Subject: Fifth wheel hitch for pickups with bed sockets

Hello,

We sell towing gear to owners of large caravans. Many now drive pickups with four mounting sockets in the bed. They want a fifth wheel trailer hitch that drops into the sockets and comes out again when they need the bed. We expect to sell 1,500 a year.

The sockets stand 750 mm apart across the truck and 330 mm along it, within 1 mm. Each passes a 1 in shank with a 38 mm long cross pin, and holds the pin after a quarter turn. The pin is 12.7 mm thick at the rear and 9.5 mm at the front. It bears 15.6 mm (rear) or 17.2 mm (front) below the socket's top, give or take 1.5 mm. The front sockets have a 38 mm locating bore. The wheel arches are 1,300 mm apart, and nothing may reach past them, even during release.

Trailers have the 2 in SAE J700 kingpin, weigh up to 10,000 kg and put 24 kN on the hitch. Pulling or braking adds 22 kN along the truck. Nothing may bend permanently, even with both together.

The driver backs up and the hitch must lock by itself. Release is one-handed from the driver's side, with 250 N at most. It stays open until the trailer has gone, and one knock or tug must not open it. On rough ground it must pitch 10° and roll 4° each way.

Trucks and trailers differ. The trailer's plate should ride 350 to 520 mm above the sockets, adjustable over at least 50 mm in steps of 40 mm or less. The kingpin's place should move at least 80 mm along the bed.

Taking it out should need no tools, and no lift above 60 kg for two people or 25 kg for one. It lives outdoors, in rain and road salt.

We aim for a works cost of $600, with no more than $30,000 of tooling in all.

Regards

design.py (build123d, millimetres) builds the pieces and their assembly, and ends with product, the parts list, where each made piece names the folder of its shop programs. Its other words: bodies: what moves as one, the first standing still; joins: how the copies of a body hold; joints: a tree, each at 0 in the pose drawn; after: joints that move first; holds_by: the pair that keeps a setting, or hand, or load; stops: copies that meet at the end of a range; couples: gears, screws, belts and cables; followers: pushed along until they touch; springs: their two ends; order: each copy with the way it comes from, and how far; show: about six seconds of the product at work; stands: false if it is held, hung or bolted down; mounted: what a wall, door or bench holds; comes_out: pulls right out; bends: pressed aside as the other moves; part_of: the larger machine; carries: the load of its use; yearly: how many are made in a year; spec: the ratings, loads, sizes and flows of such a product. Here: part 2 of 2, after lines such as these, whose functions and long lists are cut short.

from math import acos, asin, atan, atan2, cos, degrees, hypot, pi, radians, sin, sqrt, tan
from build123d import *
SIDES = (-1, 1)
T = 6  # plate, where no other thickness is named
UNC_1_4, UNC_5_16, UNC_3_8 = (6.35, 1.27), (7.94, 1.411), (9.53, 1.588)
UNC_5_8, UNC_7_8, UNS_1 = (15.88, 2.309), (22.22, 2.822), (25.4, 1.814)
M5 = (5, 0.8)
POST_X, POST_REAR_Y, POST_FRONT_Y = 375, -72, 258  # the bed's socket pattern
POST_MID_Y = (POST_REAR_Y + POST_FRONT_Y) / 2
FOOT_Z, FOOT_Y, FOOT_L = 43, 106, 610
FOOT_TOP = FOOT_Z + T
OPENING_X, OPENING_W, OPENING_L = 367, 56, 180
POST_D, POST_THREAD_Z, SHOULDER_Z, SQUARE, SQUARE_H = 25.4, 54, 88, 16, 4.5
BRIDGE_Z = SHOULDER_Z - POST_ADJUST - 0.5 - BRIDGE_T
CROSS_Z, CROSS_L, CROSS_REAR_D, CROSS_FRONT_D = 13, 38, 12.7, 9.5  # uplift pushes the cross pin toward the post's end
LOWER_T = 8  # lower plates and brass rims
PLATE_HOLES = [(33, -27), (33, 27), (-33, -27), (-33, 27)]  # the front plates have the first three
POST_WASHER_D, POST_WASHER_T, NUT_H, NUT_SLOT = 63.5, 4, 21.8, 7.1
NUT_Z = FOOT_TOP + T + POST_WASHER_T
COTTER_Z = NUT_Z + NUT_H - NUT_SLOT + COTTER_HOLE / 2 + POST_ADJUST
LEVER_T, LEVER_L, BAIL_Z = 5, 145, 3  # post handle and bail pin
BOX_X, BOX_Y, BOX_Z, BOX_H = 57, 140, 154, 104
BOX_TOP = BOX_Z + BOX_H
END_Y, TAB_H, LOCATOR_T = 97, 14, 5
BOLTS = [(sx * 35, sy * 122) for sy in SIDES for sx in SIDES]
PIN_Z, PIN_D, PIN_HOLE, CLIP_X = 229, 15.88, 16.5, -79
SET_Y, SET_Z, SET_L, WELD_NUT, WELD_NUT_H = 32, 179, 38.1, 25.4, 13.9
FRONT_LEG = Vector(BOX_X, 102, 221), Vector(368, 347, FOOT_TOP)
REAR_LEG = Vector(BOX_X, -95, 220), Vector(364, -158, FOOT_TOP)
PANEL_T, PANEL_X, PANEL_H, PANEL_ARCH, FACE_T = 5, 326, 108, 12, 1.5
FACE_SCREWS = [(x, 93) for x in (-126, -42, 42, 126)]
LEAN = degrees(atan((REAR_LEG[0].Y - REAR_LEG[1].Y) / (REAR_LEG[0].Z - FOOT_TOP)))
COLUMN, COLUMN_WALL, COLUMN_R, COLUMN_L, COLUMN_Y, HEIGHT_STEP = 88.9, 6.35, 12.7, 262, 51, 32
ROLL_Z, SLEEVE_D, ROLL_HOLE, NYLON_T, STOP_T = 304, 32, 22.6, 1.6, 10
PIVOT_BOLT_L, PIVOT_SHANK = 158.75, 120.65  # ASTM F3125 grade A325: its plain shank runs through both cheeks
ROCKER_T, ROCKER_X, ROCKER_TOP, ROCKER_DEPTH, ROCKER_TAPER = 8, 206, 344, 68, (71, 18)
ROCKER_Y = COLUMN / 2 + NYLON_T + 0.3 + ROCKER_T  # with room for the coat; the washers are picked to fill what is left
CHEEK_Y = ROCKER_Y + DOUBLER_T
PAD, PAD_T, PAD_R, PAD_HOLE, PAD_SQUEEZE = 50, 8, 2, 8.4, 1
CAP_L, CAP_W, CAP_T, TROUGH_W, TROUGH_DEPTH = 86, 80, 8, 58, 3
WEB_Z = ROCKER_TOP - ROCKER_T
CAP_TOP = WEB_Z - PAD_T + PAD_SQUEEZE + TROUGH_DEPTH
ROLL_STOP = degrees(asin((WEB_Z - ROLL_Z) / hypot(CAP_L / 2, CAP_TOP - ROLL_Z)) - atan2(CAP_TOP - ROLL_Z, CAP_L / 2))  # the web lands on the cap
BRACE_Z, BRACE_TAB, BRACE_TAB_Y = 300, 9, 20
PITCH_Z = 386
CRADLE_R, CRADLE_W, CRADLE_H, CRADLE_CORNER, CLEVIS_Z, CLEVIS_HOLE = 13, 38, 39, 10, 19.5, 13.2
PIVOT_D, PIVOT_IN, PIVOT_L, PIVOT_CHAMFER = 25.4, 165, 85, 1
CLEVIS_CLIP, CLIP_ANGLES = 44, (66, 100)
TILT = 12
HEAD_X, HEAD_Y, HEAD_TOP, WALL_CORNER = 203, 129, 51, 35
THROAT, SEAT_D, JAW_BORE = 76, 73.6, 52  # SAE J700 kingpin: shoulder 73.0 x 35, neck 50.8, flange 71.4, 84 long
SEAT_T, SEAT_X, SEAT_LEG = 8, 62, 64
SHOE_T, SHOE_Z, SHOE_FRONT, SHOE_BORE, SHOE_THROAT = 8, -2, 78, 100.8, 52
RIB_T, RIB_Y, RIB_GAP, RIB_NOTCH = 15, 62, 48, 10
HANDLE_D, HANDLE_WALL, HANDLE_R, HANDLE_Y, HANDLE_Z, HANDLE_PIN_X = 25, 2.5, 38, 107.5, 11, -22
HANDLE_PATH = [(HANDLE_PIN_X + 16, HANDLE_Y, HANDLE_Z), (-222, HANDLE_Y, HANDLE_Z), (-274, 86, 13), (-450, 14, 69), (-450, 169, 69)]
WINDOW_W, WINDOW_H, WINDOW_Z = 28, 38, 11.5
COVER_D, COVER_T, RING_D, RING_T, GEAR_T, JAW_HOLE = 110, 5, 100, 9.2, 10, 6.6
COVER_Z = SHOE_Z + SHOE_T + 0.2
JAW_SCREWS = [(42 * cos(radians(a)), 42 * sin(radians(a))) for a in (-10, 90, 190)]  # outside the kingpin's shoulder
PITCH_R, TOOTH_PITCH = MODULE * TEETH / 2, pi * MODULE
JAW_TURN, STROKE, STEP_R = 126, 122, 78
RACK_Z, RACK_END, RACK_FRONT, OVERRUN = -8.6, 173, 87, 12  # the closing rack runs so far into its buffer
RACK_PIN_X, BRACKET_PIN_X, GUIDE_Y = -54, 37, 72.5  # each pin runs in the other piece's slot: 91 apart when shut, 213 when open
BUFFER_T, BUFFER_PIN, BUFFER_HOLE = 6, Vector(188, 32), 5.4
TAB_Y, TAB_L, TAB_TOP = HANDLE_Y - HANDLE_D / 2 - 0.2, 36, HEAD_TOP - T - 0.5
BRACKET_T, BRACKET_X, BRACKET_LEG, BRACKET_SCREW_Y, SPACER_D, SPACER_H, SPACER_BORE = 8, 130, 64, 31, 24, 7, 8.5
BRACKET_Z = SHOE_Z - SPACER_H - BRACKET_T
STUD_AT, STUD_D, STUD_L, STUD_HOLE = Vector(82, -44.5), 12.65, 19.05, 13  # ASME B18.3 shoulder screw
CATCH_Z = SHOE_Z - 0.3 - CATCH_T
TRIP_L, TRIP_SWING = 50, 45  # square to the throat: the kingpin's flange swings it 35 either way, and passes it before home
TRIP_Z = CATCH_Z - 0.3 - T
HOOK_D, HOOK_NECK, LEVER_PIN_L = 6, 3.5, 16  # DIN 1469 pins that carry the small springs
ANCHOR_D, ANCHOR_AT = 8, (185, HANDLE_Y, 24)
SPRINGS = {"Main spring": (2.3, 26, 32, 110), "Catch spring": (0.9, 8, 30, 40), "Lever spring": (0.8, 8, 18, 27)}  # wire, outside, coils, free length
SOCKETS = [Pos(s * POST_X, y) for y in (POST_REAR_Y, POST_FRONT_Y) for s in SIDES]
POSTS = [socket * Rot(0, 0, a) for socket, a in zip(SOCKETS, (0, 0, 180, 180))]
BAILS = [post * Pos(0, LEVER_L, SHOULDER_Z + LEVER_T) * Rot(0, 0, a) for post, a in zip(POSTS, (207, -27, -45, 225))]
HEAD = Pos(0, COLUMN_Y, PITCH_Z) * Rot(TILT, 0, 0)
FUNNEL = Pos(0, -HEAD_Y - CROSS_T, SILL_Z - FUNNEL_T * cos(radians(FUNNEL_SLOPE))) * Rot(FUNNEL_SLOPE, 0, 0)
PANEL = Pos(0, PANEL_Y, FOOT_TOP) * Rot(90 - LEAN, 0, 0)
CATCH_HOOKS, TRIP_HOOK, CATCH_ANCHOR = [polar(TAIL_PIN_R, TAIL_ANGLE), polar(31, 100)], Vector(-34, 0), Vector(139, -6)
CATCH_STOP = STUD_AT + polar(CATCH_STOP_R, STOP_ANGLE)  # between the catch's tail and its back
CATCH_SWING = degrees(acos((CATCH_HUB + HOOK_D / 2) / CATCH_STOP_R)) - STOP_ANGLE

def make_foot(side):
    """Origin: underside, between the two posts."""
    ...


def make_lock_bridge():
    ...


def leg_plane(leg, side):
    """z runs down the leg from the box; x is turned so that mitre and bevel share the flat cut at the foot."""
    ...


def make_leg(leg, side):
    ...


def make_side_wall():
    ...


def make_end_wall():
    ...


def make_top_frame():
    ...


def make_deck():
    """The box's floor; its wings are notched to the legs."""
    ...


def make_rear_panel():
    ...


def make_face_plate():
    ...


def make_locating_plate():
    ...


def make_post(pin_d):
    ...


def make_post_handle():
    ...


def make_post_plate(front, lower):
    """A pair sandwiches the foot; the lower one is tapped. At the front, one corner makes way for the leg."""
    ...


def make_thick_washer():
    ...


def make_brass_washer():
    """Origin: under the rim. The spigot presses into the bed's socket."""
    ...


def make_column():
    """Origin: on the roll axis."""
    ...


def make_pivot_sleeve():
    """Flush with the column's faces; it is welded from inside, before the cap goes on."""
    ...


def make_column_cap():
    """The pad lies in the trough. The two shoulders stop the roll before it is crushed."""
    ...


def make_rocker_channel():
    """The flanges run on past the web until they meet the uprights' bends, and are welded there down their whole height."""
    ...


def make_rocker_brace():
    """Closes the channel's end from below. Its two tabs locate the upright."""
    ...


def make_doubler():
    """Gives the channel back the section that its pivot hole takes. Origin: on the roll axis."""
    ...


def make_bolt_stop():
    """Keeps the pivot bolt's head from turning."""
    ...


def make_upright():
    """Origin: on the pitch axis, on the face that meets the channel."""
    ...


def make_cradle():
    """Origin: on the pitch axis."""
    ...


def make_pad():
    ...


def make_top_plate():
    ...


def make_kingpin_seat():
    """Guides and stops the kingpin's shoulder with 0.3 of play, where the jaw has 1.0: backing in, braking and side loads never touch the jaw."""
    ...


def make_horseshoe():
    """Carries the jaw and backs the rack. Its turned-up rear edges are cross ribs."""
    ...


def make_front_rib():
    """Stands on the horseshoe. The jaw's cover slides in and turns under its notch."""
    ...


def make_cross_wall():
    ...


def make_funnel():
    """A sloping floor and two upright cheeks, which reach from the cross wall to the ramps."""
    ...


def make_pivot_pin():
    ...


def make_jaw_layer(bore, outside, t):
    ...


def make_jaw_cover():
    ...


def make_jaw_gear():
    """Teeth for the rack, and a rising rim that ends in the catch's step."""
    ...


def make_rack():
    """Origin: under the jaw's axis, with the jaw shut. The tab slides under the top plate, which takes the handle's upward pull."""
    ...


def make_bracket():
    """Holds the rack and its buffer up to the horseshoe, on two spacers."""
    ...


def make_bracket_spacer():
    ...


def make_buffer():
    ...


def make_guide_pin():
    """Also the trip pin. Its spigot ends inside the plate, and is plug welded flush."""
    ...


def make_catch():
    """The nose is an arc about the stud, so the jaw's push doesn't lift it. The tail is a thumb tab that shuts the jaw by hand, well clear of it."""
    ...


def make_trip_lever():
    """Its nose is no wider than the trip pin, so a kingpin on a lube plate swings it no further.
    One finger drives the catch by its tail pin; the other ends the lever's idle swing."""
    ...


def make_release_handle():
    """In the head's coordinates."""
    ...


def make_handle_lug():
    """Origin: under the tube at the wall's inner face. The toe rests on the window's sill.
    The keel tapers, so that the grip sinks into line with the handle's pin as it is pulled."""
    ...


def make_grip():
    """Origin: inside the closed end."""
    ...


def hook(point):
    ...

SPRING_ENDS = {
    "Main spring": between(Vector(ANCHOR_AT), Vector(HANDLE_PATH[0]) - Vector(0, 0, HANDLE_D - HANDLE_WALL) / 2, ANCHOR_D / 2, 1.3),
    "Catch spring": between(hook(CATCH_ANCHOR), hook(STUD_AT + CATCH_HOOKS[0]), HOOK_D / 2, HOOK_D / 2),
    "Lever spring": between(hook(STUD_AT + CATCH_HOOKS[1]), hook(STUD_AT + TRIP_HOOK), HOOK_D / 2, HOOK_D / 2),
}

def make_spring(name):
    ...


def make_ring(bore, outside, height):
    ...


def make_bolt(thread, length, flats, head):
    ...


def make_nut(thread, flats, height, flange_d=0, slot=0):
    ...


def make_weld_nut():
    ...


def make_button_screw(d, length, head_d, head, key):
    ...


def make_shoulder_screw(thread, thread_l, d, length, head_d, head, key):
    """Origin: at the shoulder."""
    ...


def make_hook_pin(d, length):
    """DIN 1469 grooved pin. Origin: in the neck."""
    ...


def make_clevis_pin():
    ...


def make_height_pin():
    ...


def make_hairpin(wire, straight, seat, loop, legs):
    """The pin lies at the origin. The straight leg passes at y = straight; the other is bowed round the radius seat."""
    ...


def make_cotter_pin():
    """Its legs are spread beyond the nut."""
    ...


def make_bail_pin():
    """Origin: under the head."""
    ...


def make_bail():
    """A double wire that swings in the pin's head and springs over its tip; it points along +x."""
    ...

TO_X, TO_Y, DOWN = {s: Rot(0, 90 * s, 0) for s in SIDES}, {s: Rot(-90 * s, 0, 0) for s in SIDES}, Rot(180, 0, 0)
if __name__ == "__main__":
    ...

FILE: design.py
    HALF_TURN = {-1: Rot(0, 0, 180), 1: Rot()}
    POST_BOLTS = [socket * Pos(p) for socket in SOCKETS[:2] for p in PLATE_HOLES] + [SOCKETS[3] * Pos(p) for p in PLATE_HOLES[:3]]
    SIDE_NUTS = [Pos(s * (BOX_X - T), k * SET_Y, SET_Z) * TO_X[s] for k in (1, -1) for s in SIDES]
    END_NUTS = [Pos(0, s * END_Y, z) * TO_Y[s] for s in (1, -1) for z in (SET_Z, PIN_Z)]

    SET_SCREWS = ([Pos(s * (COLUMN / 2 + SET_L), SET_Y, SET_Z) * TO_X[s] for s in SIDES]
                  + [Pos(0, COLUMN_Y + COLUMN / 2 + SET_L, z) * TO_Y[1] for z in (SET_Z, PIN_Z)])
    ROLL, PITCH = Pos(0, COLUMN_Y, ROLL_Z), Pos(0, COLUMN_Y, PITCH_Z)
    WEB, STUD = Pos(0, COLUMN_Y, WEB_Z), HEAD * Pos(STUD_AT)
    BRACE_SLOPE = degrees(atan(ROCKER_TAPER[1] / ROCKER_TAPER[0]))
    CLEVISES = [PITCH * Pos(s * (ROCKER_X + CRADLE_W / 2), CRADLE_R + T, CLEVIS_Z) * TO_Y[1] * Rot(0, 0, a) for s, a in zip(SIDES, CLIP_ANGLES)]
    JAW = HEAD * Rot(0, 0, -JAW_TURN)
    BRACKET_SCREWS = [HEAD * Pos(s * BRACKET_X, BRACKET_SCREW_Y, BRACKET_Z) * DOWN for s in SIDES]
    PAD_SCREW = WEB * Pos(0, 0, -PAD_T) * DOWN
    COILS = {name: HEAD * Plane(a, z_dir=b - a).location for name, (a, b) in SPRING_ENDS.items()}

    bridge, side_wall, end_wall, weld_nut, locating_plate = make_lock_bridge(), make_side_wall(), make_end_wall(), make_weld_nut(), make_locating_plate()
    plate_bolt, set_screw = (make_bolt(UNC_5_8, length, 23.8, 9.9) for length in (152.4, SET_L))
    plate_lock, flange_nut, jam_nut = make_ring(16.4, 27.4, 4), make_nut(UNC_5_8, 23.8, 15.6, flange_d=33), make_nut(UNC_5_8, 27, 15.5)
    face_screw = make_button_screw(5, 8, 9.5, 2.75, 3)
    rear_upper, rear_lower, brass_washer = make_post_plate(False, False), make_post_plate(False, True), make_brass_washer()
    post_bolt, post_lock = make_bolt(UNC_5_16, 22.2, 12.7, 5.2), make_ring(8.2, 14.9, 2)
    rear_post, front_post, post_handle = make_post(CROSS_REAR_D), make_post(CROSS_FRONT_D), make_post_handle()
    rear_cross, front_cross = (make_ring(d * 0.6, d, CROSS_L) for d in (CROSS_REAR_D, CROSS_FRONT_D))
    post_washer, slotted_nut = make_ring(27, POST_WASHER_D, POST_WASHER_T), make_nut(UNS_1, 38.1, NUT_H, slot=NUT_SLOT)
    cotter, bail_pin, bail = make_cotter_pin(), make_bail_pin(), make_bail()
    handle_washer, handle_screw = make_ring(7.1, 31.8, 1.6), make_button_screw(UNC_1_4[0], 12.7, 11.1, 3.4, 4)
    upright, cradle, nylon = make_upright(), make_cradle(), make_ring(ROLL_HOLE, 44.5, NYLON_T)
    brace, doubler = make_rocker_brace(), make_doubler()
    clevis_pin, clevis_clip = make_clevis_pin(), make_hairpin(2.3, 0, 6.3, 6, 16)
    flat_washer, spacer = make_ring(8.7, 22.2, 2), make_bracket_spacer()
    pad_screw, bracket_screw = (make_button_screw(UNC_5_16[0], length, 13.9, 4.2, 4.8) for length in (19.05, 25.4))
    pivot_pin, guide_pin, jaw_screw = make_pivot_pin(), make_guide_pin(), make_button_screw(UNC_1_4[0], 22.2, 11.1, 3.4, 4)
    catch_hook = make_hook_pin(HOOK_D, 25)

    assembly = Compound(children=[
        Pos(0, 0, BOX_Z - T) * make_deck(),  # Deck-1
        *[HALF_TURN[s] * Pos(BOX_X - T, 0, BOX_Z) * Plane.YZ.location * side_wall for s in SIDES],  # Side wall
        *[HALF_TURN[-s] * Pos(0, -END_Y, BOX_Z) * Plane.XZ.location * end_wall for s in (1, -1)],  # End wall
        *[place * weld_nut for place in SIDE_NUTS + END_NUTS],  # Weld nut
        Pos(0, 0, BOX_TOP) * make_top_frame(),  # Top frame-1
        leg_plane(FRONT_LEG, -1).location * make_leg(FRONT_LEG, -1),  # Left front leg-1
        leg_plane(FRONT_LEG, 1).location * make_leg(FRONT_LEG, 1),  # Right front leg-1
        leg_plane(REAR_LEG, -1).location * make_leg(REAR_LEG, -1),  # Left rear leg-1
        leg_plane(REAR_LEG, 1).location * make_leg(REAR_LEG, 1),  # Right rear leg-1
        Pos(-POST_X, POST_MID_Y, FOOT_Z) * make_foot(-1),  # Left foot-1
        Pos(POST_X, POST_MID_Y, FOOT_Z) * make_foot(1),  # Right foot-1
        *[Pos(s * OPENING_X, POST_MID_Y, BRIDGE_Z) * HALF_TURN[s] * bridge for s in SIDES],  # Lock bridge
        PANEL * make_rear_panel(),  # Rear panel-1
        PANEL * Pos(0, 0, PANEL_T) * make_face_plate(),  # Face plate-1
        *[PANEL * Pos(x, y, PANEL_T + FACE_T) * face_screw for x, y in FACE_SCREWS],  # Face screw
        *[Pos(0, 0, z) * locating_plate for z in (BOX_TOP + T, BOX_Z - T - LOCATOR_T)],  # Locating plate
        *[Pos(x, y, BOX_TOP + T + LOCATOR_T) * plate_lock for x, y in BOLTS],  # Plate lock washer
        *[Pos(x, y, BOX_TOP + T + LOCATOR_T + 4) * plate_bolt for x, y in BOLTS],  # Plate bolt
        *[Pos(x, y, BOX_Z - T - LOCATOR_T) * DOWN * flange_nut for x, y in BOLTS],  # Flange nut
        *[place * set_screw for place in SET_SCREWS],  # Set screw
        *[place * Pos(0, 0, WELD_NUT_H) * jam_nut for place in SIDE_NUTS[:2] + END_NUTS[:2]],  # Jam nut
        ROLL * make_column(),  # Column-1
        ROLL * TO_Y[1] * Pos(0, 0, -COLUMN / 2) * make_pivot_sleeve(),  # Pivot sleeve-1
        Pos(0, COLUMN_Y, CAP_TOP - CAP_T) * make_column_cap(),  # Column cap-1
        Pos(0, COLUMN_Y, PIN_Z) * Rot(30, 0, 0) * make_height_pin(),  # Height pin-1
        Pos(CLIP_X, COLUMN_Y, PIN_Z) * Plane.YZ.location * Rot(0, 0, 192) * DOWN * make_hairpin(3.6, 7.8, 6, 9, 30),  # Height pin clip-1
        *[socket * Pos(0, 0, FOOT_TOP) * rear_upper for socket in SOCKETS[:2]],  # Rear upper plate
        *[socket * Pos(0, 0, FOOT_Z - LOWER_T) * rear_lower for socket in SOCKETS[:2]],  # Rear lower plate
        SOCKETS[3] * Pos(0, 0, FOOT_TOP) * make_post_plate(True, False),  # Front upper plate-1
        SOCKETS[3] * Pos(0, 0, FOOT_Z - LOWER_T) * make_post_plate(True, True),  # Front lower plate-1
        *[place * Pos(0, 0, FOOT_TOP + T) * post_lock for place in POST_BOLTS],  # Post lock washer
        *[place * Pos(0, 0, FOOT_TOP + T + 2) * post_bolt for place in POST_BOLTS],  # Post plate bolt
        *[socket * Pos(0, 0, FOOT_Z - LOWER_T) * brass_washer for socket in SOCKETS[2:]],  # Brass washer
        SOCKETS[2] * Pos(0, 0, FOOT_TOP) * make_thick_washer(),  # Thick washer-1
        *[SOCKETS[k] * Pos(0, 0, FOOT_TOP + T) * post_washer for k in (0, 1, 3)],  # Post washer
        *[post * rear_post for post in POSTS[:2]],  # Rear post
        *[post * front_post for post in POSTS[2:]],  # Front post
        *[post * Pos(-CROSS_L / 2, 0, CROSS_Z) * TO_X[1] * rear_cross for post in POSTS[:2]],  # Rear cross pin
        *[post * Pos(-CROSS_L / 2, 0, CROSS_Z) * TO_X[1] * front_cross for post in POSTS[2:]],  # Front cross pin
        *[post * Pos(0, 0, NUT_Z) * slotted_nut for post in POSTS],  # Slotted nut
        *[post * Pos(0, 0, COTTER_Z) * cotter for post in POSTS],  # Cotter pin
        *[post * Pos(0, 0, SHOULDER_Z) * post_handle for post in POSTS],  # Post handle
        *[post * Pos(0, 0, SHOULDER_Z + LEVER_T) * handle_washer for post in POSTS],  # Handle washer
        *[post * Pos(0, 0, SHOULDER_Z + LEVER_T + 1.6) * handle_screw for post in POSTS],  # Handle screw
        *[place * bail_pin for place in BAILS],  # Bail pin
        *[place * bail for place in BAILS],  # Bail
        WEB * make_rocker_channel(),  # Rocker channel-1
        *[ROLL * HALF_TURN[s] * Pos(ROCKER_X, 0, BRACE_Z - ROLL_Z) * Rot(0, -BRACE_SLOPE, 0) * brace for s in SIDES],  # Rocker brace
        *[PITCH * HALF_TURN[s] * Pos(ROCKER_X, 0) * Plane.YZ.location * upright for s in SIDES],  # Upright
        *[PITCH * Pos(s * (ROCKER_X + CRADLE_W / 2), 0) * cradle for s in SIDES],  # Cradle
        *[ROLL * HALF_TURN[-s] * Pos(0, -ROCKER_Y) * Plane.XZ.location * doubler for s in SIDES],  # Doubler

        ROLL * Pos(-27, -CHEEK_Y) * TO_Y[-1] * make_bolt_stop(),  # Bolt stop-1
        WEB * Pos(0, 0, -PAD_T) * make_pad(),  # Pad-1
        *[place * flat_washer for place in [PAD_SCREW] + BRACKET_SCREWS],  # Flat washer
        PAD_SCREW * Pos(0, 0, 2) * pad_screw,  # Pad screw-1
        *[place * Pos(0, 0, 2) * bracket_screw for place in BRACKET_SCREWS],  # Bracket screw
        *[ROLL * TO_Y[s] * Pos(0, 0, COLUMN / 2) * nylon for s in SIDES],  # Nylon washer
        ROLL * TO_Y[-1] * Pos(0, 0, CHEEK_Y) * Rot(0, 0, 30) * make_bolt(UNC_7_8, PIVOT_BOLT_L, 36.5, 13.9),  # Pivot bolt-1
        ROLL * TO_Y[1] * Pos(0, 0, CHEEK_Y) * make_ring(23.8, 44.5, 3.4),  # Pivot washer-1
        ROLL * TO_Y[1] * Pos(0, 0, CHEEK_Y + 3.4) * make_ring(22.7, 37.2, 5.6),  # Pivot lock washer-1
        ROLL * TO_Y[1] * Pos(0, 0, CHEEK_Y + 9) * make_nut(UNC_7_8, 33.3, 19),  # Pivot nut-1
        *[place * clevis_pin for place in CLEVISES],  # Clevis pin
        *[place * Pos(0, 0, -CLEVIS_CLIP) * clevis_clip for place in CLEVISES],  # Clevis clip
        HEAD * Pos(0, 0, HEAD_TOP - T) * make_top_plate(),  # Top plate-1
        HEAD * Pos(0, 0, HEAD_TOP - T - SEAT_T) * make_kingpin_seat(),  # Kingpin seat-1
        HEAD * Pos(0, 0, SHOE_Z) * make_horseshoe(),  # Horseshoe-1
        HEAD * Pos(0, RIB_Y) * Plane.XZ.location * make_front_rib(),  # Front rib-1
        *[HEAD * TO_X[s] * Pos(0, 0, PIVOT_IN) * pivot_pin for s in SIDES],  # Pivot pin
        HEAD * Pos(0, -HEAD_Y) * Plane.XZ.location * make_cross_wall(),  # Cross wall-1
        HEAD * FUNNEL * make_funnel(),  # Funnel-1
        STUD * Pos(0, 0, SHOE_Z) * DOWN * make_shoulder_screw(UNC_3_8, 15.9, STUD_D, STUD_L, 19, 7.9, 6.35),  # Catch stud-1
        HEAD * Pos(CATCH_STOP) * Pos(0, 0, SHOE_Z - 10) * make_ring(4, HOOK_D, 20),  # Catch stop pin-1
        HEAD * Pos(hook(CATCH_ANCHOR)) * make_hook_pin(HOOK_D, 40),  # Catch anchor pin-1
        HEAD * Pos(ANCHOR_AT) * TO_Y[-1] * make_hook_pin(ANCHOR_D, 65),  # Main anchor pin-1
        JAW * Pos(0, 0, COVER_Z) * make_jaw_cover(),  # Jaw cover-1
        JAW * Pos(0, 0, COVER_Z - RING_T) * make_jaw_layer(JAW_BORE, RING_D, RING_T),  # Jaw ring-1
        JAW * Pos(0, 0, COVER_Z - RING_T - GEAR_T) * make_jaw_gear(),  # Jaw gear-1
        *[JAW * Pos(x, y, COVER_Z + COVER_T) * jaw_screw for x, y in JAW_SCREWS],  # Jaw screw
        HEAD * Pos(0, 0, RACK_Z) * make_rack(),  # Rack-1
        HEAD * Pos(0, 0, BRACKET_Z) * make_bracket(),  # Bracket-1
        *[place * Pos(0, 0, -BRACKET_T - SPACER_H) * spacer for place in BRACKET_SCREWS],  # Bracket spacer
        HEAD * Pos(RACK_PIN_X, GUIDE_Y, RACK_Z) * DOWN * guide_pin,  # Guide pin-1
        HEAD * Pos(BRACKET_PIN_X, GUIDE_Y, BRACKET_Z + BRACKET_T) * guide_pin,  # Guide pin-2
        HEAD * Pos(0, 0, SHOE_Z - BUFFER_T) * make_buffer(),  # Buffer-1
        HEAD * Pos(BUFFER_PIN) * Pos(0, 0, SHOE_Z - 8) * make_ring(4, HOOK_D, 16),  # Buffer pin-1
        STUD * Pos(0, 0, CATCH_Z) * make_catch(),  # Catch-1
        *[STUD * Pos(hook(p)) * catch_hook for p in CATCH_HOOKS],  # Catch pin
        STUD * Pos(0, 0, TRIP_Z) * make_trip_lever(),  # Trip lever-1
        STUD * Pos(hook(TRIP_HOOK)) * make_hook_pin(HOOK_D, LEVER_PIN_L),  # Lever pin-1
        STUD * Pos(-TRIP_L, 0, TRIP_Z) * DOWN * guide_pin,  # Trip pin-1
        HEAD * make_release_handle(),  # Release handle-1
        HEAD * Pos(T - HEAD_X, HANDLE_Y + T / 2, HANDLE_Z - HANDLE_D / 2) * Plane.XZ.location * make_handle_lug(),  # Handle lug-1
        HEAD * Pos(HANDLE_PATH[-1]) * TO_Y[1] * make_grip(),  # Grip-1
        HEAD * Pos(HANDLE_PIN_X, TAB_Y, HANDLE_Z) * TO_Y[1] * make_shoulder_screw(UNC_1_4, 11.1, 7.9, 25.4, 11.1, 5.6, 4),  # Shoulder screw-1
        HEAD * Pos(HANDLE_PIN_X, TAB_Y - T, HANDLE_Z) * TO_Y[-1] * Rot(0, 0, 30) * make_nut(UNC_1_4, 11.1, 4),  # Shoulder nut-1
        COILS["Main spring"] * make_spring("Main spring"),  # Main spring-1
        COILS["Catch spring"] * make_spring("Catch spring"),  # Catch spring-1
        COILS["Lever spring"] * make_spring("Lever spring"),  # Lever spring-1
    ])


S355, S235, ALLOY, BLACK, ZINC = "structural steel S355", "mild steel S235", "alloy steel 42CrMo4", "#121212 paint", "zinc steel"  # plate is S355MC
X, Y, Z = Vector(1, 0, 0), Vector(0, 1, 0), Vector(0, 0, 1)
HEAD_Y_AXIS, HEAD_Z_AXIS = (way.rotate(Axis.X, TILT) for way in (Y, Z))
LIFT = round(degrees(atan((WINDOW_Z + WINDOW_H / 2 - HANDLE_Z - HANDLE_D / 2 - 0.1) / (HEAD_X + HANDLE_PIN_X))), 2)  # to the top of the window
LEGS = ["Left front leg-1", "Right front leg-1", "Left rear leg-1", "Right rear leg-1"]
FEET = ["Left foot-1", "Right foot-1"]
POST_NAMES = ["Rear post-1", "Rear post-2", "Front post-1", "Front post-2"]
CROSS_PINS = [name.replace("post", "cross pin") for name in POST_NAMES]
POST_WASHERS = ["Post washer-1", "Post washer-2", "Thick washer-1", "Post washer-3"]
OUTWARD = [Z, -Z, -Z, Z]  # the way each post is unlocked
NUT_WALLS = ["Side wall-1", "Side wall-2"] * 2 + ["End wall-1"] * 2 + ["End wall-2"] * 2

SET_AXES = [(Vector(s * BOX_X, SET_Y, SET_Z), X * s) for s in SIDES] + [(Vector(0, END_Y, z), Y) for z in (SET_Z, PIN_Z)]
COLUMN_DROP = ROCKER_TOP - ROCKER_DEPTH - BOX_TOP - T - LOCATOR_T  # unpinned, the rocker comes down on the upper plate
CLIP_OFF, CLIP_AWAY = 60, 380  # off its pin, and clear of the hitch
CLIPPED = [  # pin, clip, what they sit in, the clip's place, its way off, the pin's way out, how far it goes in and out
    ("Height pin-1", "Height pin clip-1", "base", Vector(CLIP_X, COLUMN_Y, PIN_Z), Y / 2 - X, X, -7, 155),  # the clip tips out past the leg
    *[(f"Clevis pin-{k + 1}", f"Clevis clip-{k + 1}", "rocker", Vector(s * (ROCKER_X + CRADLE_W / 2), COLUMN_Y + CRADLE_R + T - CLEVIS_CLIP, PITCH_Z + CLEVIS_Z),
       -X.rotate(Axis.Y, CLIP_ANGLES[k]), Y, 0, 55) for k, s in enumerate(SIDES)]]


def made(material, finish, *names):
    return {name: {"folder": name.lower().replace(" ", "_"), "material": material, "finish": finish} for name in names}


def bought(name, **more):
    return {"bought": name, "material": "steel", "finish": ZINC, **more}


def threaded(name, thread, start, end, **more):
    """Screws run down from their heads, nuts up from their faces."""
    return bought(name, threads=[{"male": end < 0, "d": thread[0], "pitch": thread[1], "from": [0, 0, start], "to": [0, 0, end]}], **more)


def copies(name, *numbers):
    return [f"{name}-{k}" for k in numbers]


def one(*names):
    return [f"{name}-1" for name in names]


def joins(kind, these, those):
    return [[a, b, kind] for a in these for b in those]


def put(names, way, travel=60):
    return {"put": [names] if isinstance(names, str) else names, "from": way, "travel": travel}


def in_head(point):
    return (HEAD * Pos(point)).position


def post_parts(k):
    return [POST_NAMES[k], CROSS_PINS[k]] + [f"{name}-{k + 1}" for name in ("Slotted nut", "Cotter pin", "Post handle", "Handle washer", "Handle screw")]


def post_steps(k):
    """The post is built aside, dropped through the slots and given a quarter turn."""
    post, cross_pin, nut, cotter_pin, *top = post_parts(k)
    steps = [{"put": [post]}, put(cross_pin, X), put(POST_WASHERS[k], Z), put(nut, Z), put(cotter_pin, -Y if k < 2 else Y), *[put(name, Z) for name in top]]
    return [{"group": f"post {k + 1}", "steps": steps},
            {**put(f"@post {k + 1}", Z, 65), "turn": {"at": SOCKETS[k].position, "axis": OUTWARD[k], "angle": 90}}]


def post_joints(k):
    """The bail springs open, its pin comes out, and the post turns: 90 degrees unlock it, and a leg stops its handle."""
    n, across = k + 1, -Plane(BAILS[k]).y_dir
    return [{"name": f"bail pin {n}", "type": "slide", "on": "base", "moves": f"bail pin {n}", "at": BAILS[k].position, "axis": Z,
             "range": [0, 50], "comes_out": True, "holds_by": "hand", "after": {f"bail {n}": 90}},  # its bail keeps it in
            {"name": f"bail {n}", "type": "hinge", "on": f"bail pin {n}", "moves": f"bail {n}", "at": BAILS[k].position + Z * BAIL_Z, "axis": across,
             "range": [0, 90], "holds_by": [f"Bail-{n}", f"Bail pin-{n}"]},
            {"name": f"post {n}", "type": "hinge", "on": "base", "moves": f"post {n}", "at": SOCKETS[k].position, "axis": OUTWARD[k],
             "range": [-98, 184] if k < 2 else [-70, 180], "after": {f"bail {n}": 90, f"bail pin {n}": 50}}]


def pin_steps(pin, clip, body, at, off, out, *travel):
    return [put(pin, out, travel[1]), put(clip, off, CLIP_OFF)]


def pin_joints(pin, clip, body, at, off, out, *travel):
    """The clip springs off, and the pin pulls out."""
    pin_body, clip_body = (name.lower().replace("-", " ") for name in (pin, clip))
    return [{"name": pin_body, "type": "slide", "on": body, "moves": pin_body, "at": at, "axis": out, "range": travel, "comes_out": True,
             "after": {clip_body: CLIP_OFF}},
            {"name": clip_body, "type": "slide", "on": body, "moves": clip_body, "at": at, "axis": off, "range": [0, CLIP_AWAY], "comes_out": True,
             "holds_by": [clip, pin]}]


product = {
    "name": "Fifth wheel hitch",
    "yearly": 1500,
    "pieces": {
        **made(S355, BLACK, "Deck", "Side wall", "End wall", "Top frame", "Left front leg", "Right front leg", "Left rear leg", "Right rear leg",
               "Left foot", "Right foot", "Lock bridge", "Rear panel", "Locating plate", "Column", "Pivot sleeve", "Column cap",
               "Rocker channel", "Rocker brace", "Doubler", "Upright", "Cradle", "Bolt stop", "Top plate", "Kingpin seat", "Horseshoe",
               "Front rib", "Pivot pin", "Cross wall", "Funnel", "Handle lug"),
        **made(S235, BLACK, "Release handle"),
        **made(S355, ZINC, "Rear upper plate", "Rear lower plate", "Front upper plate", "Front lower plate", "Thick washer", "Post handle",
               "Rack", "Bracket", "Bracket spacer", "Guide pin", "Trip lever"),
        "Trip pin": {"folder": "guide_pin", "material": S355, "finish": ZINC},
        **made(ALLOY, ZINC, "Rear post", "Front post", "Jaw cover", "Jaw ring", "Jaw gear", "Catch"),
        **made("aluminium 5052-H32", "#1c2222 paint", "Face plate"),
        **made("brass C360", "brass", "Brass washer"),
        **made("rubber CR", "black rubber", "Pad", "Buffer"),
        **made("TPE", "#e8ea10 plastic", "Grip"),
        **made("spring steel", ZINC, *SPRINGS),
        "Weld nut": threaded("square weld nut 5/8-11", UNC_5_8, 0, WELD_NUT_H, finish=BLACK),
        "Face screw": threaded("socket button screw ISO 7380 M5 x 8, nylon patch", M5, 0, -8),
        "Plate bolt": threaded("hex bolt 5/8-11 x 6, grade 5", UNC_5_8, -114, -152.4),
        "Plate lock washer": bought("spring lock washer 5/8"),
        "Flange nut": threaded("serrated flange nut 5/8-11", UNC_5_8, 0, 15.6),
        "Set screw": threaded("hex tap bolt 5/8-11 x 1-1/2, grade 5", UNC_5_8, 0, -SET_L),
        "Jam nut": threaded("heavy hex nut 5/8-11", UNC_5_8, 0, 15.5),
        "Height pin": bought("bent hitch pin 5/8 x 5-1/2, grade 8", material=ALLOY),
        "Height pin clip": bought("hairpin clip no. 9", material="spring steel", flexible=True),
        "Post plate bolt": threaded("hex bolt 5/16-18 x 7/8, grade 8", UNC_5_16, 0, -22.2),  # at 33 N m, to hold the legs' thrust
        "Post lock washer": bought("spring lock washer 5/16"),
        "Post washer": bought("flat washer 1 in USS"),
        "Rear cross pin": bought("coiled spring pin 1/2 x 1-1/2", material="spring steel"),
        "Front cross pin": bought("coiled spring pin 3/8 x 1-1/2", material="spring steel"),
        "Slotted nut": threaded("slotted hex nut 1-14", UNS_1, 0, NUT_H),
        "Cotter pin": bought("cotter pin 1/4 x 2", set=True),
        "Handle washer": bought("oversize flat washer 1/4"),
        "Handle screw": threaded("socket button screw 1/4-20 x 1/2, nylon patch", UNC_1_4, 0, -12.7),
        "Bail pin": bought("wire bail pin 1/4 x 1-1/2"),
        "Bail": bought("wire bail pin 1/4 x 1-1/2", material="spring steel", flexible=True),
        "Flat washer": bought("flat washer 5/16"),
        "Pad screw": threaded("socket button screw 5/16-18 x 3/4, nylon patch", UNC_5_16, 0, -19.05),
        "Bracket screw": threaded("socket button screw 5/16-18 x 1, nylon patch", UNC_5_16, 0, -25.4),
        "Nylon washer": bought("nylon washer 7/8", material="PA6", finish="white plastic"),
        "Pivot bolt": threaded("heavy hex structural bolt 7/8-9 x 6-1/4, A325", UNC_7_8, -PIVOT_SHANK, -PIVOT_BOLT_L),  # greased
        "Pivot washer": bought("flat washer 7/8"),
        "Pivot lock washer": bought("spring lock washer 7/8"),
        "Pivot nut": threaded("all-metal lock nut 7/8-9", UNC_7_8, 0, 19),  # tightened only until the rocker drags
        "Clevis pin": bought("clevis pin 1/2 x 2"),
        "Clevis clip": bought("hairpin clip no. 3", material="spring steel", flexible=True),
        "Catch stop pin": bought("spring pin ISO 8752 6x20"),
        "Buffer pin": bought("spring pin ISO 8752 6x16"),
        "Catch stud": threaded("shoulder screw 1/2 x 3/4, 3/8-16, nylon patch", UNC_3_8, 0, -15.9),
        "Catch anchor pin": bought("grooved pin with neck DIN 1469 6x40"),
        "Catch pin": bought("grooved pin with neck DIN 1469 6x25"),
        "Lever pin": bought("grooved pin with neck DIN 1469 6x16"),
        "Main anchor pin": bought("grooved pin with neck DIN 1469 8x65"),
        "Jaw screw": threaded("socket button screw 1/4-20 x 7/8, nylon patch", UNC_1_4, 0, -22.2),
        "Shoulder screw": threaded("shoulder screw 5/16 x 1, 1/4-20", UNC_1_4, 0, -11.1),
        "Shoulder nut": threaded("hex jam nut 1/4-20", UNC_1_4, 0, 4),
    },
    "bodies": {
        "base": ["Deck-1"],
        "column": one("Column", "Pivot sleeve", "Column cap") + copies("Nylon washer", 1, 2),
        "rocker": one("Rocker channel", "Bolt stop", "Pad", "Flat washer", "Pad screw", "Pivot bolt", "Pivot washer", "Pivot lock washer", "Pivot nut")
        + [c for name in ("Rocker brace", "Doubler", "Upright", "Cradle") for c in copies(name, 1, 2)],
        "head": one("Top plate", "Kingpin seat", "Horseshoe", "Front rib", "Cross wall", "Funnel", "Catch stud", "Catch stop pin", "Catch anchor pin",
                    "Main anchor pin", "Bracket", "Buffer", "Buffer pin", "Main spring", "Catch spring") + ["Guide pin-2"] + copies("Flat washer", 2, 3)
        + [c for name in ("Pivot pin", "Bracket spacer", "Bracket screw") for c in copies(name, 1, 2)],
        "jaw": one("Jaw cover", "Jaw ring", "Jaw gear") + copies("Jaw screw", 1, 2, 3),
        "rack": one("Rack", "Guide pin", "Shoulder screw", "Shoulder nut"),
        "handle": one("Release handle", "Handle lug", "Grip"),
        "catch": one("Catch", "Lever spring") + copies("Catch pin", 1, 2),
        "lever": one("Trip lever", "Lever pin", "Trip pin"),
        **{f"post {k + 1}": post_parts(k) for k in range(4)},  # the nut is set for grip on the truck, then cottered
        **{f"{name.lower()} {k}": [f"{name}-{k}"] for name in ("Bail pin", "Bail") for k in (1, 2, 3, 4)},
        **{name.lower().replace("-", " "): [name] for pin, clip, *_ in CLIPPED for name in (pin, clip)},
        **{f"set screw {k}": [f"Set screw-{k}", f"Jam nut-{k}"] for k in (1, 2, 3, 4)},  # the jam nut is slackened first
    },
    "joins": [  # MIG fillets, unless another kind is named
        *joins("weld", copies("Side wall", 1, 2), one("Deck", "Top frame") + copies("End wall", 1, 2)),
        *joins("weld", copies("End wall", 1, 2), ["Deck-1"]),
        *[[f"Weld nut-{k + 1}", wall, "weld"] for k, wall in enumerate(NUT_WALLS)],
        *[[leg, other, "weld"] for k, leg in enumerate(LEGS) for other in (f"Side wall-{k % 2 + 1}", FEET[k % 2], "Deck-1")],
        *[[f"Lock bridge-{k + 1}", foot, "weld"] for k, foot in enumerate(FEET)],
        *joins("weld", ["Rear panel-1"], LEGS[2:] + FEET + ["Deck-1"]),
        *joins("weld", ["Column-1"], one("Pivot sleeve", "Column cap")),
        *joins("weld", ["Rocker channel-1"], copies("Rocker brace", 1, 2) + copies("Doubler", 1, 2)),
        *joins("weld", ["Rocker channel-1"], copies("Upright", 1, 2)),  # a fillet across the web, a flare-bevel groove down each flange
        ["Bolt stop-1", "Doubler-1", "weld"],
        *[[f"Upright-{k}", f"{name}-{k}", "weld"] for k in (1, 2) for name in ("Cradle", "Rocker brace")],
        *joins("weld", one("Top plate", "Horseshoe"), copies("Pivot pin", 1, 2)),
        *joins("weld", ["Horseshoe-1"], one("Top plate", "Cross wall")),
        *joins("weld", ["Kingpin seat-1"], one("Top plate", "Front rib")),  # a plug gauge holds it in line with the horseshoe's bore
        *joins("weld", ["Front rib-1"], one("Horseshoe", "Top plate")),
        *joins("weld", ["Funnel-1"], one("Cross wall", "Top plate")),
        ["Guide pin-1", "Rack-1", "weld"], ["Guide pin-2", "Bracket-1", "weld"], ["Trip pin-1", "Trip lever-1", "weld"],  # plug welds
        ["Handle lug-1", "Release handle-1", "weld"],
        ["Grip-1", "Release handle-1", "press"],
        *joins("press", one("Catch stop pin", "Catch anchor pin", "Buffer pin"), ["Horseshoe-1"]),
        ["Main anchor pin-1", "Front rib-1", "press"],
        ["Buffer-1", "Buffer pin-1", "press"],
        *joins("press", copies("Catch pin", 1, 2), ["Catch-1"]),
        ["Lever pin-1", "Trip lever-1", "press"],
        *[[pin, post, "press"] for pin, post in zip(CROSS_PINS, POST_NAMES)],
        *[[f"Cotter pin-{k}", f"Slotted nut-{k}", "stake"] for k in (1, 2, 3, 4)],  # its legs are spread
    ],

    "joints": [
        {"name": "height", "type": "slide", "on": "base", "moves": "column", "at": [0, COLUMN_Y, PIN_Z], "axis": Z, "range": [-COLUMN_DROP, 215],
         "comes_out": True, "holds_by": ["Height pin-1", "Column-1"],  # the rear position is had by reversing both locating plates
         "after": {"height pin clip 1": CLIP_OFF, "height pin 1": CLIPPED[0][-1], **{f"set screw {k}": 360 for k in (1, 2, 3, 4)}}},
        *[{"name": f"set screw {k + 1}", "type": "screw", "on": "base", "moves": f"set screw {k + 1}", "at": at, "axis": way, "pitch": UNC_5_8[1],
           "range": [0, 12 * 360], "comes_out": True} for k, (at, way) in enumerate(SET_AXES)],
        {"name": "roll", "type": "hinge", "on": "column", "moves": "rocker", "at": [0, COLUMN_Y, ROLL_Z], "axis": Y, "range": [-ROLL_STOP, ROLL_STOP],
         "holds_by": ["Pad-1", "Column cap-1"]},
        {"name": "pitch", "type": "hinge", "on": "rocker", "moves": "head", "at": in_head((0, 0, 0)), "axis": -X, "range": [0, 2 * TILT],
         "holds_by": "load"},  # with the clevis pins out, the head also lifts from its cradles
        {"name": "pull", "type": "slide", "on": "head", "moves": "rack", "at": in_head((0, GUIDE_Y, RACK_Z)), "axis": -X, "range": [0, STROKE],
         "after": {"lift": LIFT}},
        {"name": "lift", "type": "hinge", "on": "rack", "moves": "handle", "at": in_head((HANDLE_PIN_X, HANDLE_Y, HANDLE_Z)), "axis": HEAD_Y_AXIS,
         "range": [0, LIFT]},  # pulled out and let go, the handle sinks further, on its keel
        {"name": "jaw", "type": "hinge", "on": "head", "moves": "jaw", "at": in_head((0, 0, 0)), "axis": HEAD_Z_AXIS},
        {"name": "catch", "type": "hinge", "on": "head", "moves": "catch", "at": in_head(STUD_AT), "axis": -HEAD_Z_AXIS, "range": [0, CATCH_SWING]},
        {"name": "trip", "type": "hinge", "on": "catch", "moves": "lever", "at": in_head(STUD_AT), "axis": HEAD_Z_AXIS, "range": [0, TRIP_SWING]},
        *[joint for row in CLIPPED for joint in pin_joints(*row)],
        *[joint for k in range(4) for joint in post_joints(k)],
    ],
    "stops": [
        {"joint": "height", "at": -COLUMN_DROP, "between": ["Rocker channel-1", "Locating plate-1"]},
        *[{"joint": "roll", "at": s * ROLL_STOP, "between": ["Rocker channel-1", "Column cap-1"]} for s in SIDES],
        *[{"joint": "pitch", "at": at, "between": ["Top plate-1", "Rocker channel-1"]} for at in (0, 2 * TILT)],
        *[{"joint": "pull", "at": at, "between": ["Rack-1", stop]} for at, stop in ((0, "Buffer-1"), (STROKE, "Guide pin-2"))],
        {"joint": "lift", "at": 0, "between": ["Handle lug-1", "Top plate-1"]},
        {"joint": "lift", "at": LIFT, "between": ["Release handle-1", "Top plate-1"]},
        *[{"joint": "catch", "at": at, "between": ["Catch-1", "Catch stop pin-1"]} for at in (0, CATCH_SWING)],
        *[{"joint": "trip", "at": at, "between": ["Trip lever-1", "Catch pin-1"]} for at in (0, TRIP_SWING)],
        *[{"joint": f"bail pin {k}", "at": 0, "between": [f"Bail pin-{k}", f"Post handle-{k}"]} for k in (1, 2, 3, 4)],
    ],
    "couples": [{"follows": "jaw", "drive": "pull", "ratio": degrees(1 / PITCH_R), "between": ["Jaw gear-1", "Rack-1"]}],
    "followers": [{"joint": "catch", "between": ["Catch-1", "Jaw gear-1"], "toward": -1}],
    "bends": [[clip, pin] for pin, clip, *_ in CLIPPED],
    "springs": [{"copy": f"{name}-1", "from": [a, in_head(SPRING_ENDS[name][0])], "to": [b, in_head(SPRING_ENDS[name][1])]}
                for name, a, b in (("Main spring", "head", "handle"), ("Catch spring", "head", "catch"), ("Lever spring", "catch", "lever"))],
    "order": [
        {"put": ["Deck-1"]},
        put(copies("End wall", 1, 2), Z, 110),
        *[put(f"Side wall-{k + 1}", X * s, 20) for k, s in enumerate(SIDES)],
        put(copies("Weld nut", 1, 3), -X, 20), put(copies("Weld nut", 2, 4), X, 20),
        put(copies("Weld nut", 5, 6), Y), put(copies("Weld nut", 7, 8), -Y),
        put(LEGS, Z, 230),
        put("Top frame-1", Z),
        put(FEET, -Z),
        put(copies("Lock bridge", 1, 2), Z),
        put("Rear panel-1", Z / 3 - Y),
        put("Face plate-1", -Y), put(copies("Face screw", 1, 2, 3, 4), Z * tan(radians(LEAN)) - Y),
        put("Locating plate-1", Z), put("Locating plate-2", -Z, 150),
        put(copies("Plate lock washer", 1, 2, 3, 4), Z), put(copies("Plate bolt", 1, 2, 3, 4), Z, 160), put(copies("Flange nut", 1, 2, 3, 4), -Z),
        {"group": "column", "steps": [{"put": ["Column-1"]}, put("Pivot sleeve-1", Y, 100), put("Column cap-1", Z)]},
        put("@column", Z, 230),
        *pin_steps(*CLIPPED[0]),
        *[step for k, (_, way) in enumerate(SET_AXES, 1) for step in (
            {"group": f"set screw {k}", "steps": [{"put": [f"Set screw-{k}"]}, put(f"Jam nut-{k}", -way, 40)]}, put(f"@set screw {k}", way, 45))],
        put("Nylon washer-1", -Y), put("Nylon washer-2", Y),
        {"group": "rocker", "steps": [
            {"put": ["Rocker channel-1"]}, put(copies("Rocker brace", 1, 2), -Z), put("Doubler-1", -Y), put("Doubler-2", Y), put("Bolt stop-1", -Y),
            put("Upright-1", -X), put("Upright-2", X), put(copies("Cradle", 1, 2), Z),
            put("Pad-1", -Z, 70), put("Flat washer-1", -Z, 70), put("Pad screw-1", -Z, 80)]},
        put("@rocker", Z, 80),
        put("Pivot bolt-1", -Y, 160), put("Pivot washer-1", Y), put("Pivot lock washer-1", Y), put("Pivot nut-1", Y),
        put(copies("Rear upper plate", 1, 2) + ["Front upper plate-1"], Z, 30),
        put(copies("Rear lower plate", 1, 2) + ["Front lower plate-1"], -Z),
        put(copies("Post lock washer", *range(1, 12)), Z, 30), put(copies("Post plate bolt", *range(1, 12)), Z, 30),
        put(copies("Brass washer", 1, 2), -Z),
        *[step for k in range(4) for step in post_steps(k)],
        *[put([f"Bail pin-{k}", f"Bail-{k}"], Z) for k in (1, 2, 3, 4)],
        {"group": "head", "steps": [
            {"put": ["Top plate-1"]}, *[put(name, -HEAD_Z_AXIS, 100) for name in one("Kingpin seat", "Front rib", "Horseshoe")],
            put("Pivot pin-1", -X, 90), put("Pivot pin-2", X, 90), put("Cross wall-1", -HEAD_Z_AXIS, 90), put("Funnel-1", -HEAD_Z_AXIS - HEAD_Y_AXIS, 100),
            put(one("Catch stop pin", "Catch anchor pin", "Buffer pin"), -HEAD_Z_AXIS), put("Main anchor pin-1", HEAD_Y_AXIS, 90),
            put("Jaw cover-1", HEAD_Y_AXIS, 200),
            put("Jaw ring-1", -HEAD_Z_AXIS), put("Jaw gear-1", -HEAD_Z_AXIS),
            *[{"put": [f"Jaw screw-{k + 1}"], "path": [HEAD_Z_AXIS * 22.3, (HEAD * Rot(0, 0, -JAW_TURN) * Pos(-x / 2, -y / 2)).position - HEAD.position, HEAD_Z_AXIS * 50]}
              for k, (x, y) in enumerate(JAW_SCREWS)],  # the jaw is turned to bring each screw under the throat
            {"group": "catch", "steps": [{"put": ["Catch-1"]}, put(copies("Catch pin", 1, 2), -HEAD_Z_AXIS)]},
            put("@catch", -HEAD_Z_AXIS),
            {"group": "lever", "steps": [{"put": ["Trip lever-1"]}, put("Trip pin-1", -HEAD_Z_AXIS), put("Lever pin-1", -HEAD_Z_AXIS)]},
            put("@lever", -HEAD_Z_AXIS), put("Catch stud-1", -HEAD_Z_AXIS),
            put(one("Catch spring", "Lever spring"), -HEAD_Z_AXIS),
            {"group": "rack", "steps": [{"put": ["Rack-1"]}, put("Guide pin-1", -HEAD_Z_AXIS)]},
            put("@rack", -HEAD_Z_AXIS, 100), put("Buffer-1", -HEAD_Z_AXIS), put(copies("Bracket spacer", 1, 2), -HEAD_Z_AXIS),
            {"group": "bracket", "steps": [{"put": ["Bracket-1"]}, put("Guide pin-2", HEAD_Z_AXIS)]},
            put("@bracket", -HEAD_Z_AXIS), put(copies("Flat washer", 2, 3), -HEAD_Z_AXIS), put(copies("Bracket screw", 1, 2), -HEAD_Z_AXIS),
            {"group": "handle", "steps": [{"put": ["Release handle-1"]}, put("Handle lug-1", -HEAD_Z_AXIS), put("Grip-1", HEAD_Y_AXIS, 110)]},
            {"put": ["@handle"], "path": [HEAD_Z_AXIS * 6, -X * 260]},
            put("Shoulder screw-1", HEAD_Y_AXIS), {"put": ["Shoulder nut-1"], "path": [-HEAD_Y_AXIS * 6, X * 30, HEAD_Y_AXIS * 70]},
            put("Main spring-1", HEAD_Y_AXIS)]},
        put("@head", Z, 120),
        *[step for row in CLIPPED[1:] for step in pin_steps(*row)],
    ],
    "show": [
        {"move": {"pitch": TILT}, "seconds": 0.8},
        {"move": {"lift": LIFT}, "seconds": 0.4},
        {"move": {"pull": STROKE}, "seconds": 1.3},
        {"move": {"trip": TRIP_SWING}, "seconds": 0.4},
        {"move": {"trip": 0}, "seconds": 0.3},
        {"move": {"pull": 0}, "seconds": 0.7},
        {"move": {"lift": 0}, "seconds": 0.3},
        {"move": {"roll": 4, "pitch": 20}, "seconds": 0.7},
        {"move": {"roll": -4, "pitch": 6}, "seconds": 0.8},
        {"move": {"roll": 0, "pitch": 0}, "seconds": 0.5},
    ],
    "carries": [{"on": ["Top plate-1"], "newtons": 26700}],
    "stands": False,
    "mounted": copies("Rear lower plate", 1, 2) + ["Front lower plate-1"] + copies("Brass washer", 1, 2),  # the sockets also hold the cross pins
    "part_of": "pickup truck",
    "spec": {
        "work": [{"drive": "pull", "by": "arm", "out": "jaw", "travel": JAW_TURN}],
        "loads": [{"on": "Top plate-1", "newtons": 26700, "way": -Z},  # pin weight
                  {"on": "Jaw ring-1", "newtons": 25000, "way": -HEAD_Y_AXIS,
                   "at": in_head((0, -JAW_BORE / 2, SHOE_Z + SHOE_T / 2))},  # an 11,340 kg trailer at 0.22 g
                  {"on": "Kingpin seat-1", "newtons": 25000, "way": HEAD_Y_AXIS,
                   "at": in_head((0, SEAT_D / 2, HEAD_TOP - T - SEAT_T / 2))}],  # the same in braking
    },
}
